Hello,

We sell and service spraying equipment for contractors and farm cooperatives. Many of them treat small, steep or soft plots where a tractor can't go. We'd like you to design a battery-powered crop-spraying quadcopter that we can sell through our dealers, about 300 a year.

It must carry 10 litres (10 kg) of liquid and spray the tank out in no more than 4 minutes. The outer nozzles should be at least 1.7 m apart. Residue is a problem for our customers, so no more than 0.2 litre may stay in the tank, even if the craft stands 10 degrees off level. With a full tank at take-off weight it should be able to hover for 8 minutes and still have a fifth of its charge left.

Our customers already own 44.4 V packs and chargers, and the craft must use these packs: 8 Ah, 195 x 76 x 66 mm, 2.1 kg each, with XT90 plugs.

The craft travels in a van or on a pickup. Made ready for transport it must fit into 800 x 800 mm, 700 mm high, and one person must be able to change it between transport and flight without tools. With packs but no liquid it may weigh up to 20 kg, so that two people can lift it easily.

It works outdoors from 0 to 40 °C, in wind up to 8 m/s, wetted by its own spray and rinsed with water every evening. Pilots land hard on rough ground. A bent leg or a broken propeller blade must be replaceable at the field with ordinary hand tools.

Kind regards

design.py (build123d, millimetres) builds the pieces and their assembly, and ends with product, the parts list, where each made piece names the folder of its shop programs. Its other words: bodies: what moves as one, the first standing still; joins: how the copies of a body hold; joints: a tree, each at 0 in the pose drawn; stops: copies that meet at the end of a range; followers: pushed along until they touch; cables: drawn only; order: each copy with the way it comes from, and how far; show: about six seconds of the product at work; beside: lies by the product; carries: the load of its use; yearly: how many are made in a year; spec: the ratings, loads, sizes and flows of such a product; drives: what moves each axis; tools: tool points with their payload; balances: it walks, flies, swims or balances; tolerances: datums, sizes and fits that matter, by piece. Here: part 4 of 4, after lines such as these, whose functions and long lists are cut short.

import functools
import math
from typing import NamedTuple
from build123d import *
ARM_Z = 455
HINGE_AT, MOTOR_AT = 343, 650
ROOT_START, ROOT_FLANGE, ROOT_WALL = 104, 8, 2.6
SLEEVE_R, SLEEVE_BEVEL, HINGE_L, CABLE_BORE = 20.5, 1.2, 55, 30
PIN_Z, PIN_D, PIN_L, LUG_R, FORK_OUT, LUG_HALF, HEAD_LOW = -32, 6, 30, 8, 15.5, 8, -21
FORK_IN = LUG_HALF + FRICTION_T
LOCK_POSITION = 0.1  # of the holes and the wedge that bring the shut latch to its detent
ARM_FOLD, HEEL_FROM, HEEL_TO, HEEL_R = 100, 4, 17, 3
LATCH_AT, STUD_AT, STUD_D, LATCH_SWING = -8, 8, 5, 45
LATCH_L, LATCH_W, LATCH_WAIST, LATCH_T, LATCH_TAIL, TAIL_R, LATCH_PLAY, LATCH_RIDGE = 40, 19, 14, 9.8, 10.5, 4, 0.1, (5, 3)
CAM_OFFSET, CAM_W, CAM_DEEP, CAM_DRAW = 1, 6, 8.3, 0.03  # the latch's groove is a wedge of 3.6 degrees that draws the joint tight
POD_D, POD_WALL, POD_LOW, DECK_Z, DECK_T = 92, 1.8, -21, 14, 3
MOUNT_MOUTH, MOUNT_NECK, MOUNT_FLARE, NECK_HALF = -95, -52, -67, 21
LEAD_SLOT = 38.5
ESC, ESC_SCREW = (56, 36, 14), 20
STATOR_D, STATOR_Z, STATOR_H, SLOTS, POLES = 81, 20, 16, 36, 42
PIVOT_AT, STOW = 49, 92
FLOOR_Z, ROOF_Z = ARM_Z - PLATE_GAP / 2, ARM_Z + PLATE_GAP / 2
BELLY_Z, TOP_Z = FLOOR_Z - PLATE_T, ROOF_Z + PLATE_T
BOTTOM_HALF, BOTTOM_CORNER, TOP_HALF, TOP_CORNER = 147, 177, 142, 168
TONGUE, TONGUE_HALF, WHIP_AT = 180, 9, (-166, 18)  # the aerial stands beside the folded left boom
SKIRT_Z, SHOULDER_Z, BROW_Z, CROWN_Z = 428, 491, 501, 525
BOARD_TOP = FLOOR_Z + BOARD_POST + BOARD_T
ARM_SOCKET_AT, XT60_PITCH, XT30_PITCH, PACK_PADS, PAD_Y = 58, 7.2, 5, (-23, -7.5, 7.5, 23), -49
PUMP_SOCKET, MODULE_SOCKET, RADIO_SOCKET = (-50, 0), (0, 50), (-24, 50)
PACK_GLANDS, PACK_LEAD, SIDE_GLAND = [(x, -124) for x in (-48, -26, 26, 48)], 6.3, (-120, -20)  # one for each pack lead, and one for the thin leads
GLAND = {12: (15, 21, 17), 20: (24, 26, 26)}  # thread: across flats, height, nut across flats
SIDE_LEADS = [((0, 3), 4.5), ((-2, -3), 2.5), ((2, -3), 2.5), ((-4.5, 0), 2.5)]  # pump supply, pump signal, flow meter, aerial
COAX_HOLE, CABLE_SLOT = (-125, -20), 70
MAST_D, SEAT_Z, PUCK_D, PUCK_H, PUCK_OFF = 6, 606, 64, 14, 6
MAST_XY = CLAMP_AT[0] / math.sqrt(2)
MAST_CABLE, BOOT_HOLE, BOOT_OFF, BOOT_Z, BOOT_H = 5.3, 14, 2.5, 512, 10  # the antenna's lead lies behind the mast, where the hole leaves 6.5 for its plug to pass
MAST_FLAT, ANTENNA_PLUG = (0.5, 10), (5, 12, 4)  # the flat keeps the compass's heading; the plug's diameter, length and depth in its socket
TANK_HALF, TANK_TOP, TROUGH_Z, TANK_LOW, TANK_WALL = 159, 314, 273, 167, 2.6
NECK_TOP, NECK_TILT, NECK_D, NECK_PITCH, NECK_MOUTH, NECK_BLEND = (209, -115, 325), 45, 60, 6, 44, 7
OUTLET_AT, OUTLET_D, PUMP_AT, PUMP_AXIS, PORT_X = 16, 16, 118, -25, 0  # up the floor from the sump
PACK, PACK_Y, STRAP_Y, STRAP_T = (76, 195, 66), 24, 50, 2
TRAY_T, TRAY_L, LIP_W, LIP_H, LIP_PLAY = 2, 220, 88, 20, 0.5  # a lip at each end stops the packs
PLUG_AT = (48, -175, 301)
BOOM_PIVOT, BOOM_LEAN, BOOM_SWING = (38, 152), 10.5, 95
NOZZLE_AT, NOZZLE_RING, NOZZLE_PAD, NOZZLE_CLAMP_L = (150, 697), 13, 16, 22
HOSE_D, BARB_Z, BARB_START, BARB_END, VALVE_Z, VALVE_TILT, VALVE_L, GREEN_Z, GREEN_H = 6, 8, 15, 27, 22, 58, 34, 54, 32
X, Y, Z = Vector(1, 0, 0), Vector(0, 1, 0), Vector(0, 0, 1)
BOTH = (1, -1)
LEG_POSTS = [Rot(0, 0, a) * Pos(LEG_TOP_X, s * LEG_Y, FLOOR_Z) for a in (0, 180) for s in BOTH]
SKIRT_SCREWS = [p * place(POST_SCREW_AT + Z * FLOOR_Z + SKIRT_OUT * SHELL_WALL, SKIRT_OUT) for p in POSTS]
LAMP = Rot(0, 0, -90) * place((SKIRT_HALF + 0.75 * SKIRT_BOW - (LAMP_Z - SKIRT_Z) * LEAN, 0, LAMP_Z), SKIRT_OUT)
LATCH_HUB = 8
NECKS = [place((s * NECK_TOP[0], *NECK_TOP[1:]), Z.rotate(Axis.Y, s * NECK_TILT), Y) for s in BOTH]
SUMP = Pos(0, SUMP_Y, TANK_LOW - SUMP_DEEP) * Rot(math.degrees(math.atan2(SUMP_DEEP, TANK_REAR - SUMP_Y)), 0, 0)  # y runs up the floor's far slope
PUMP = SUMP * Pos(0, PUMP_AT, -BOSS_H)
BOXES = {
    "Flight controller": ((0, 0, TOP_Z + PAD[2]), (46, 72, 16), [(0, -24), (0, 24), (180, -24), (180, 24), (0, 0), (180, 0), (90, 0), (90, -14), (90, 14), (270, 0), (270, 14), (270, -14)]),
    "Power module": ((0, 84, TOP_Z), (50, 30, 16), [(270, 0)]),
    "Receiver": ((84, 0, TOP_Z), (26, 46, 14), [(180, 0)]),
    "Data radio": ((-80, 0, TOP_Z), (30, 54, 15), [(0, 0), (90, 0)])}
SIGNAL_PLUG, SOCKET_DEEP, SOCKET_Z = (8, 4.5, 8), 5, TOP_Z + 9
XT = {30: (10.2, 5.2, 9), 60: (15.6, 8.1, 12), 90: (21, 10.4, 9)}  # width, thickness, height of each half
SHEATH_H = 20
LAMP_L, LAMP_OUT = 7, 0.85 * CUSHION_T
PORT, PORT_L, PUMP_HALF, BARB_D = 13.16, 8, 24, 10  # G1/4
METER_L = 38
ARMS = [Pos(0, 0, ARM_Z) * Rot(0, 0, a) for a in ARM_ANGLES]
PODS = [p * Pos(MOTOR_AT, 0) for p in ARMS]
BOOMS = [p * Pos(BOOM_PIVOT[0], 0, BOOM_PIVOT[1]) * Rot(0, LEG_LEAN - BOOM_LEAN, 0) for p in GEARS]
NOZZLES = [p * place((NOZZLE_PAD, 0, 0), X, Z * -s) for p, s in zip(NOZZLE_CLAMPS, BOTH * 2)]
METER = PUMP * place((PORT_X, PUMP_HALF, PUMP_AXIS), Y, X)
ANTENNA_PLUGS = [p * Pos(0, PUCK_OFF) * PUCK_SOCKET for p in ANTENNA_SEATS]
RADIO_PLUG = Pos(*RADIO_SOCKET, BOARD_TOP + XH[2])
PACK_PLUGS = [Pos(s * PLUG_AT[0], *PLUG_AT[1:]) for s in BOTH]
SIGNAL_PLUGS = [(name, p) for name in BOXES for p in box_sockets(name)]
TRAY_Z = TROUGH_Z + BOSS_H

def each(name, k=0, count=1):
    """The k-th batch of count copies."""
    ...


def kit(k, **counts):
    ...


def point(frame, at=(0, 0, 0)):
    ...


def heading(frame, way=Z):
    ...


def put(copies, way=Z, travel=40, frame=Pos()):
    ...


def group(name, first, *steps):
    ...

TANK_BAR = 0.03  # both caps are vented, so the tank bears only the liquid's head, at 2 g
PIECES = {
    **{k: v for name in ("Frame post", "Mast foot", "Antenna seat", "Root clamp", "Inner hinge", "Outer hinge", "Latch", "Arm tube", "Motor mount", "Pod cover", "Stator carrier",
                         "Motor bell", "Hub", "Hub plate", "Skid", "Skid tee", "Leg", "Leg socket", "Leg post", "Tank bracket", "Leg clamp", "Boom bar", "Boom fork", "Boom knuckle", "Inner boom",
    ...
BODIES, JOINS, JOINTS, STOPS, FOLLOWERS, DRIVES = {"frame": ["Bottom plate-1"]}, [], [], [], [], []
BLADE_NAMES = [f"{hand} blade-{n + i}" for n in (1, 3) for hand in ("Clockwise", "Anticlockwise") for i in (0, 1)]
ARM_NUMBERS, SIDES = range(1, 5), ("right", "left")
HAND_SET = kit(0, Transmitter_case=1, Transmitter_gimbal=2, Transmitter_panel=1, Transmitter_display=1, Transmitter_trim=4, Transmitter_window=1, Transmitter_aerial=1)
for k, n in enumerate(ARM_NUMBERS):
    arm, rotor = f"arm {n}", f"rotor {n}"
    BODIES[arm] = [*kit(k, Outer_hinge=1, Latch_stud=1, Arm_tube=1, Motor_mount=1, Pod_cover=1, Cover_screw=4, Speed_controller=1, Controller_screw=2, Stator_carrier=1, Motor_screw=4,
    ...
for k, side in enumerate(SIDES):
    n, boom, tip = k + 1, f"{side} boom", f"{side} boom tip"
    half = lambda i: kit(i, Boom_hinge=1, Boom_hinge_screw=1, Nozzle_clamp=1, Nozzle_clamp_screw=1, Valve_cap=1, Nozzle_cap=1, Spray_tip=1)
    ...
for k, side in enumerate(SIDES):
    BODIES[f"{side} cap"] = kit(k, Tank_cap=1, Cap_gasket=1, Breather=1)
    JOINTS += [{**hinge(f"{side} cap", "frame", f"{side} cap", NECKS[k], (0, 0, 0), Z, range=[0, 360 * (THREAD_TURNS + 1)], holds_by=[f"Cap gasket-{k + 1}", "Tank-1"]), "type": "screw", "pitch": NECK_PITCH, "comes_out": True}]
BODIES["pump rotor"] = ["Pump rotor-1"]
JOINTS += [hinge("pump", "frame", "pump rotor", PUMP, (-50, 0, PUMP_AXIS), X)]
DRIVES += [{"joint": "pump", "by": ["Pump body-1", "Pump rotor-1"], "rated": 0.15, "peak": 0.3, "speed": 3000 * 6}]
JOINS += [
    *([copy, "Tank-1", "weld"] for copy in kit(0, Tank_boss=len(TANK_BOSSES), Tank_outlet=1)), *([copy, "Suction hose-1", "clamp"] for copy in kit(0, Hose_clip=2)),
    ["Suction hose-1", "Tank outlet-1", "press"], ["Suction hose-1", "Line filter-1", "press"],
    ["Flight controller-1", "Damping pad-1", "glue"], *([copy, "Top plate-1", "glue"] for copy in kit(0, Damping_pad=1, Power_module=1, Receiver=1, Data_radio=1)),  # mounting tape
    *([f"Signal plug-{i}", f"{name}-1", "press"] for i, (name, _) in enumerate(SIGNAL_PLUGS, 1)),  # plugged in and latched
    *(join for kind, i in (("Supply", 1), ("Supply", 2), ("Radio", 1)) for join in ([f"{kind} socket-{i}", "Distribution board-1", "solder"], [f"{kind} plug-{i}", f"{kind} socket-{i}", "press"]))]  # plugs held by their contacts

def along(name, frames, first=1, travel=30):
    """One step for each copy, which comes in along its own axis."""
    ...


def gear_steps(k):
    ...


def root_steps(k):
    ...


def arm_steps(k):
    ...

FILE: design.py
def propeller_steps(k):
    washers, blades = kit(k, Blade_washer=4), (2 * k + 1, 2 * k + 2)
    return [*(group(f"blade {i}", f"Blade bush-{i}", put(BLADE_NAMES[i - 1], Z, 15)) for i in blades),
            group(f"propeller {k + 1}", kit(k, Hub=1), put(washers[::2], Z, 15), *(put(f"@blade {i}", Z, 30) for i in blades), put(washers[1::2], Z, 10), put(kit(k, Hub_plate=1), Z, 10),
                  put(kit(k, Hub_plate_screw=2, Blade_bolt=2), Z, 35), put(kit(k, Blade_nut=2), -Z, 15)), put(f"@propeller {k + 1}", Z, 25), put(kit(k, Hub_screw=4), Z, 25)]


def boom_steps(k):
    n, p, inner, outer = k + 1, BOOMS[k], 2 * k, 2 * k + 1
    nozzle = lambda i: kit(k, Nozzle_body=1 - i % 2, End_nozzle_body=i % 2) + kit(i, Valve_cap=1, Nozzle_cap=1, Spray_tip=1)
    return [
        *(group(f"nozzle {i + 1}", kit(i, Nozzle_clamp=1), put(nozzle(i), X, 15, p)) for i in (inner, outer)),
        group(f"boom tip {n}", kit(k, Outer_boom=1), put(f"@nozzle {outer + 1}", Z, 60, p), put(kit(outer, Nozzle_clamp_screw=1), Y, 15, p), put(kit(k, Boom_plug=1), Z, 20, p),
              put(kit(outer, Boom_hinge=1), -Z, 40, p), put(kit(outer, Boom_hinge_screw=1), -Y, 15, p)),
        group(f"boom {n}", kit(k, Boom_knuckle=1), put(kit(k, Inner_boom=1), Z, 35, p), put(kit(k, Knuckle_bolt=1), Y, 35, p), put(kit(k, Knuckle_nut=1), -Y, 10, p),
              put(f"@nozzle {inner + 1}", Z, 250, p), put(kit(inner, Nozzle_clamp_screw=1), Y, 15, p), put(kit(inner, Boom_hinge=1), Z, 40, p), put(kit(inner, Boom_hinge_screw=1), Y, 15, p),
              put(kit(k, Fold_washer=1), Z, 15, p), put(f"@boom tip {n}", Z, 20, p), put(kit(k, Fold_bolt=1), Y, 25, p), put(kit(k, Fold_nut=1), -Y, 15, p)),
        put(f"@boom {n}", X, 60, p), put(kit(k, Boom_washer=2), X, 25, p), put(kit(k, Boom_bolt=1), Y, 40, p), put(kit(k, Boom_nut=1), -Y, 15, p), put(kit(k, Boom_stop=1), Y, 30, p)]


ORDER = [
    {"put": ["Tank-1"]}, put(each("Tank boss", 0, 8), Z, 20), put(each("Tank boss", 2, 4), -Z, 20, SUMP), put("Tank outlet-1", -Z, 30, SUMP),
    group("pump", ["Pump body-1", "Pump rotor-1"], put("Line filter-1", -Y, 15, SUMP), put("Flow meter-1", Y, 15, SUMP), put("Hose tee-1", Y, 15, SUMP), put("Suction hose-1", -Y, 20, SUMP),
          put("Hose clip-2", -Y, 40, SUMP), put("Hose clip-1", -Y, 15, SUMP)),
    {"put": ["@pump"], "path": [[20 * v for v in heading(SUMP, Y)], [0, 0, -60]]}, put(kit(0, Pump_screw=4), -Z, 60, SUMP), put("Battery tray-1", Z, 50), put(kit(0, Tray_screw=4), Z, 50),
    *({**put(BODIES[f"{side} cap"], Z, 25, p), "lead": NECK_PITCH, "at": point(p)} for side, p in zip(SIDES, NECKS)),
    put(kit(0, Tank_bracket=4), Z, 30), put(kit(0, Tank_screw=4), Z, 30), *gear_steps(0), *gear_steps(1),
    group("board", "Distribution board-1", put(kit(0, Arm_socket=4, Supply_socket=2, Radio_socket=1), Z, 15)),
    group("body", "Bottom plate-1", put(kit(0, Pack_gland=4, Side_gland=1), -Z, 15), put(kit(0, Pack_gland_nut=4, Side_gland_nut=1), Z, 15),
          put(kit(0, Frame_post=6, Board_post=4), Z, 20), put(each("Post screw", 0, 6) + each("Board screw", 0, 4), -Z, 15),
          put("@board", Z, 60), put(each("Board screw", 1, 4), Z, 30), put("Lower shell-1", -Z, 20), put(kit(0, Shell_washer=4), -Z, 20), put(kit(0, Shell_screw=4), -Z, 25), put(kit(0, Shell_nut=4), Z, 15),
          *(step for k in range(4) for step in root_steps(k)), put(kit(0, Lower_clamp_screw=16), -Z, 25)),
    put("@body", Z, 50), *(put(kit(k, Leg_post=1), X - Y * s, 35, p) for k, (p, s) in enumerate(zip(LEG_POSTS, BOTH * 2))), put(kit(0, Leg_screw=12), Z, 70),
    put(kit(0, Arm_plug=4, Supply_plug=2, Radio_plug=1), Z, 40), put("Top plate-1", Z, 20), put(kit(0, Mast_foot=2), Z, 20),
    put(kit(0, Upper_clamp_screw=16, Leg_post_screw=8) + each("Post screw", 1, 6), Z, 25), put(kit(0, Damping_pad=1, Power_module=1, Receiver=1, Data_radio=1), Z, 20), put("Flight controller-1", Z, 20),
    *along("Signal plug", [p for _, p in SIGNAL_PLUGS], travel=7), put(kit(0, Mast=2), Z, 20), *(step for k in range(4) for step in arm_steps(k)),

    group("canopy", "Canopy-1", put("Lamp seal-1", Z, 10, LAMP), put("Status lamp-1", Z, 20, LAMP), put("Lamp nut-1", -Z, 10, LAMP)), put("@canopy", Z, 190),
    *along("Canopy washer", SKIRT_SCREWS, travel=12), *along("Canopy screw", SKIRT_SCREWS, travel=12),
    put("Whip aerial-1", Z, 20), put("Aerial nut-1", -Z, 15), put(kit(0, Mast_boot=2), Z, 100), put(kit(0, Antenna_seat=2), Z, 20), put(kit(0, Seat_screw=2), -Y, 20), put(kit(0, Satellite_antenna=2), Z, 20),
    put(kit(0, Antenna_plug=2), Y, 10),
    *boom_steps(0), *boom_steps(1), *(step for k in range(4) for step in propeller_steps(k)),
    *({"put": [copy], "path": [[0, 0, LIP_H + 2], [0, 260, 0]]} for copy in kit(0, Battery_pack=2)), *({"put": [copy], "in_place": "tied"} for copy in kit(0, Battery_strap=2)),
    *(put(kit(k, Plug_sheath=1, Pack_plug=1, Pack_socket=1), -Y, 30) for k in (0, 1)),
    put(HAND_SET, -Y, 50)]


def lead(d, finish, *stations):
    """A cable or hose through stations (body, frame, point, direction)."""
    return {"d": d, "finish": finish, "through": [[body, point(frame, at), heading(frame, Vector(way))] for body, frame, at, way in stations]}


def fixed(*stations, frame=Pos()):
    return [("frame", frame, at, way) for at, way in stations]


def plugged(i, out=True):
    """The end of a lead at a signal plug."""
    return "frame", SIGNAL_PLUGS[i][1], (0, 0, SIGNAL_PLUG[2] - SOCKET_DEEP), Z if out else -Z


def through_arm(k, y, z):
    """From the root's mouth to the speed controller; three loose turns in the tube give the 50 mm that the fold takes up."""
    p, arm = ARMS[k], f"arm {k + 1}"
    coil = lambda t: Vector(385 + 180 * t, 0, 0) + Vector(0, y, z).rotate(Axis.X, 1080 * t) * (1 + 2 * min(1, 1.5 * math.sin(math.pi * t) ** 2))
    return [*fixed(((ROOT_START + 20, y, z), X), ((HINGE_AT - 40, y, z), X), frame=p), *((arm, p, coil(i / 12), coil(i / 12 + 0.01) - coil(i / 12 - 0.01)) for i in range(13)),
            (arm, PODS[k], (MOUNT_NECK - 8, y, z - 3), X), (arm, PODS[k], (-ESC[0] / 2, y, POD_LOW + 9 + z / 2), X)]


PLUG_TOP, SMALL_TOP, LOFT_Z = BOARD_TOP + 2 * XT[60][2], BOARD_TOP + 2 * XT[30][2], ROOF_Z - 10
LIVE, RETURN, THIN, HOSE = "#d8281e plastic", "black plastic", "grey plastic", "#dcdcd2 plastic"
PACK_TOP = TRAY_Z + TRAY_T + PACK[2]
CABLES = []
for k, p in enumerate(ARMS):
    CABLES += [lead(4, finish, *fixed(((ARM_SOCKET_AT, y, PLUG_TOP - ARM_Z), Z), ((ARM_SOCKET_AT + 15, y, PLUG_TOP - ARM_Z + 15), X), frame=p), *through_arm(k, y, 0)) for y, finish in ((XT60_PITCH / 2, LIVE), (-XT60_PITCH / 2, RETURN))]
    CABLES += [lead(2.5, THIN, plugged(k), *fixed(((ARM_SOCKET_AT + 10, 0, 32), (1, 0, -0.7)), frame=p), *through_arm(k, 0, XT60_PITCH / 2))]
    CABLES += [lead(3.5, RETURN, *((f"arm {k + 1}", PODS[k], at, way) for at, way in (((ESC[0] / 2, y, -15), X), ((LEAD_SLOT + 1, y, -3), Z), ((LEAD_SLOT - 2, y, STATOR_Z - 3), (-0.2, 0, 1))))) for y in (-4, 0, 4)]
for p, glands, pads in zip(PACK_PLUGS, (PACK_GLANDS[2:], PACK_GLANDS[:2]), (PACK_PADS[:1:-1], PACK_PADS[:2])):  # both plus leads end on the middle pads
    for side, (gx, gy), pad, finish in zip((-1, 1), glands, pads, (RETURN, LIVE)):
        x, (_, y, z) = p.position.X + 4 * side, PLUG_AT
        CABLES += [lead(PACK_LEAD, finish, *fixed(((x, y, z + XT[90][2] + SHEATH_H), Z), (((x + gx) / 2, -150, 367), (0, 0.9, 1)), ((gx, gy, BELLY_Z - GLAND[12][1]), Z), ((gx, gy, FLOOR_Z + 7), Z),
                                            (((gx + pad) / 2, gy + 30, FLOOR_Z + 28 + 4 * side), ((pad - gx) / 50, 1, 0)), ((pad, PAD_Y - 2, BOARD_TOP + PACK_LEAD / 2), (0, 1, -0.3)))),
                   lead(PACK_LEAD, finish, *fixed(((x, y, z - XT[90][2]), -Z), ((x, y + 7, z - 25), (0, 1, -1)), ((x, y + 22, z - 29), (0, 1, 0.3)), ((x, y + 44, z - 15), (0, 1, 0.7)), ((x, PACK_Y - PACK[1] / 2, PACK_TOP - 35), Y)))]
for s, i, p in zip(BOTH, (7, 8), ANTENNA_PLUGS):  # plugged into the flight controller first; the canopy comes down over mast and lead, and lifts off them again
    x, y, out = s * MAST_XY, MAST_XY + MAST_CABLE, ANTENNA_PLUG[1] - ANTENNA_PLUG[2]
    top = p.position.Y + out
    CABLES += [lead(2.5, RETURN, ("frame", p, (0, 0, out), Z), *fixed(((x, top + 8, SEAT_Z - 3), -Z), ((x, top - 10, SEAT_Z - 16), (0, -1, -0.3)), ((x, y, SEAT_Z - 48), -Z), ((x, y, CROWN_Z - 12), -Z),
                                                                       ((x - s * 13, y - 2, SOCKET_Z + 4), (-s, -0.3, -0.2)), ((s * 32, 62, SOCKET_Z), (-s, -0.6, 0))), plugged(i, False))]
CABLES += [lead(2.5, THIN, plugged(a), plugged(b, False)) for a, b in ((6, 12), (4, 13), (5, 14))]


def through_the_side(k):
    """Down through the left gland, in the k-th hole of its seal."""
    x, y = (a + b for a, b in zip(SIDE_GLAND, SIDE_LEADS[k][0]))
    return fixed(((x, y, FLOOR_Z + 10), -Z), ((x, y, BELLY_Z - GLAND[20][1]), -Z))


def down_the_left(k):
    """Through the gland, and round the tank's side to its far slope."""
    dx, dy = SIDE_LEADS[k][0]
    return [*through_the_side(k), *fixed(((dx - TANK_HALF - 8, SIDE_GLAND[1] + dy, TANK_TOP), -Z), ((dx - TANK_HALF - 6, 40 + dy, 225), (0, 0.6, -1)))]


MODULE_AT, MODULE_SIZE, _ = BOXES["Power module"]
LAMP_LOOP = [(38, -74, (1, -0.4)), (70, -78, (1, -0.3)), (72, -98, (-1, -0.8)), (30, -104, (-1, 0)), (-30, -94, (-1, 0)), (-52, -106, (0, -1)), (-30, -117, (1, 0.1))]  # 300 of slack, to plug in with the canopy held above the masts
CABLES += [
    lead(3, LIVE, *fixed(((0, MODULE_AT[1] + MODULE_SIZE[1] / 2, SOCKET_Z), Y), ((0, CABLE_SLOT + 50, ROOF_Z), -Z), ((0, CABLE_SLOT + 36, SMALL_TOP + 12), -Y), ((0, MODULE_SOCKET[1] + 12, SMALL_TOP + 12), -Y), ((*MODULE_SOCKET, SMALL_TOP), -Z))),
    lead(2.5, THIN, plugged(15), *fixed(((-66, 46, SOCKET_Z - 2), (1, 0.4, -0.4)), ((-44, 50, LOFT_Z), (1, 0, -0.7))), ("frame", RADIO_PLUG, (0, 0, SIGNAL_PLUG[2] - SOCKET_DEEP), -Z)),
    lead(2.5, RETURN, *fixed(((-95, COAX_HOLE[1], SOCKET_Z + 3), -X), ((*COAX_HOLE, TOP_Z - 1), -Z)), *through_the_side(3), *fixed(((-145, 0, BELLY_Z - 46), (-1, 1, 0)), ((*WHIP_AT, BELLY_Z - 8), Z))),
    lead(2.5, THIN, plugged(9), *fixed(((8, -60, SOCKET_Z + 3), (1, -1, 0)), *(((x, y, TOP_Z + 5), (*way, 0)) for x, y, way in LAMP_LOOP), ((0, 17 - TOP_HALF, TOP_Z - 8), -Z)), ("frame", LAMP, (0, 0, LAMP_OUT - LAMP_L), Z)),
    lead(4.5, RETURN, *fixed(((*PUMP_SOCKET, SMALL_TOP), Z), ((-66, -4, LOFT_Z - 2), (-1, -0.3, 0))), *down_the_left(0), *fixed(((-94, 10, PUMP_AXIS), X), frame=PUMP)),
    *(lead(2.5, THIN, plugged(i), *fixed(((x, -CABLE_SLOT, TOP_Z - 1), (-0.3, -0.3, -1)), ((x - 25, -CABLE_SLOT, LOFT_Z - 4), (-1, 0.3, 0)), ((-95, -28, LOFT_Z - 8), (-1, 0.4, -0.3))), *down_the_left(k), *end)
      for i, x, k, end in ((10, 12, 1, fixed(((-94, -8, PUMP_AXIS), X), frame=PUMP)), (11, -12, 2, [*fixed(((-100, 42, PUMP_AXIS), (1, 0.2, -0.2)), frame=PUMP), ("frame", METER, (-13, 0, 17), X)])))]
for k, (side, s) in enumerate(zip(SIDES, BOTH)):
    boom, p, out = f"{side} boom", BOOMS[k], NOZZLE_PAD + BARB_Z
    CABLES += [
        lead(HOSE_D, HOSE, ("frame", METER, (s * 23, 0, METER_L + 14), X * s), *fixed(((s * 130, 125, 140), (s, -0.9, 0)), ((s * 200, 48, 155), (s, -0.5, 0.3)), ((s * 262, 34, 182), (s, -0.1, 0.2))),
             (boom, p, (out + 25, 20 * s, 58), (0, -0.3 * s, 1)), (boom, p, (out, 0, NOZZLE_AT[0] - BARB_END), Z)),
        lead(HOSE_D, HOSE, (boom, p, (out, 0, NOZZLE_AT[0] + BARB_END), Z), (boom, p, (out, -14 * s, NOZZLE_AT[0] + 130), (0, -0.15 * s, 1)),
             (f"{boom} tip", p, (out, -14 * s, NOZZLE_AT[1] - 130), (0, 0.15 * s, 1)), (f"{boom} tip", p, (out, 0, NOZZLE_AT[1] - BARB_END), Z))]


def all_of(name, value, count=4):
    return {f"{name} {n}": value for n in range(1, count + 1)}


def both(name, value):
    return {f"{side} {name}": value for side in SIDES}


def located(*points):
    return [{"at": list(at), "position": LOCK_POSITION} for at in points]


STOP_FACE = [0, 0, SLEEVE_R]
TOLERANCES = {
    "Inner hinge": {"datums": [STOP_FACE], "features": located((0, (FORK_IN + FORK_OUT) / 2, PIN_Z), (LATCH_AT, 0, SLEEVE_R))},
    "Outer hinge": {"datums": [STOP_FACE], "features": located((0, 0, PIN_Z), (STUD_AT, 0, SLEEVE_R))},
    "Latch": {"datums": [[LATCH_HUB, 0, 0], [0, 0, LATCH_T / 2]], "features": located((STUD_AT - LATCH_AT + STUD_D / 2 - CAM_DRAW, 0, CAM_DEEP / 2))}}

product = {
    "name": "Four-rotor crop sprayer, 10 litres",
    "yearly": 300,
    "pieces": PIECES,
    "bodies": BODIES,
    "joins": JOINS,
    "joints": JOINTS,
    "stops": STOPS,
    "followers": FOLLOWERS,
    "drives": DRIVES,
    "tools": [{"on": "Tank-1", "at": [0, 0, 230], "payload_kg": 10}],
    "balances": True,
    "beside": HAND_SET,
    # 44.4 V, 68 A in hover and 225 A at most: two 12S packs in parallel, charged as a pair, each on its own XT90 plug and 8 AWG leads, which are soldered into the distribution board's planes.
    #   A plug, made for 90 A steady and 120 A in bursts, carries 34 A in hover and 113 A for the seconds of full throttle; either pack alone holds a hover. No fuse lies in the rotors' path, where it would drop the craft.
    #   Each rotor: XT60 plug, two 12 AWG leads through root, hinge and tube to an 80 A controller in the pod, which limits its draw to the motor's 56 A; three leads to the stator; a signal lead from the flight controller.
    #   Pump, 1.4 A: 5 A blade fuse under a window of the top plate, XT30 plug and a twin lead through the left gland; a signal lead from the flight controller.
    #   Power module, 0.3 A: 2 A fuse, XT30 plug and the module's fixed twin lead. Only XT plugs carry 44.4 V.
    # 5 V, 3 A from the power module: flight controller, and through its leads the receiver, both satellite antennas, the flow meter and the status lamp.
    # 5 V, 1 A from the board's regulator, behind a 1 A fuse: data radio, on a JST XH plug; its aerial lead runs to the whip.
    # The rotors have no brakes or encoders and the craft no stop button: it is disarmed by radio and isolated at the pack plugs.
    "cables": CABLES,
    "order": ORDER,
    "tolerances": TOLERANCES,
    "show": [
        {"move": all_of("latch", LATCH_SWING), "seconds": 0.3},
        {"move": {**all_of("fold", ARM_FOLD), **both("boom", BOOM_SWING)}, "seconds": 1.2},
        {"move": {**all_of("fold", 0), **both("boom tip", 180)}, "seconds": 1.2},
        {"move": {**all_of("latch", 0), **both("boom tip", 0), **all_of("blade", STOW, 8)}, "seconds": 1.3},
        {"move": {**all_of("rotor", 1890), "pump": 1890}, "seconds": 2.5, "steady": True}],
    "carries": [{"on": ["Tank-1"], "newtons": 100}],
    "spec": {
        "grams": 16200,
        "volts": 44.4,
        "loads": [{"on": "Motor mount-1", "newtons": 150, "way": [0, 0, 1]}, {"in": "Tank-1", "bar": TANK_BAR}],
        "flows": [{"of": "water", "bar": TANK_BAR, "in": point(NECKS[0], (0, 0, -8)), "out": point(PUMP, (PORT_X, -PUMP_HALF, PUMP_AXIS)), "bore": 5},
                  {"of": "water", "bar": 3, "in": point(NOZZLES[1], (8 - BARB_END, 0, BARB_Z)), "out": point(NOZZLES[1], (0, 0, GREEN_Z + GREEN_H - 1.5)), "bore": 1}]}}
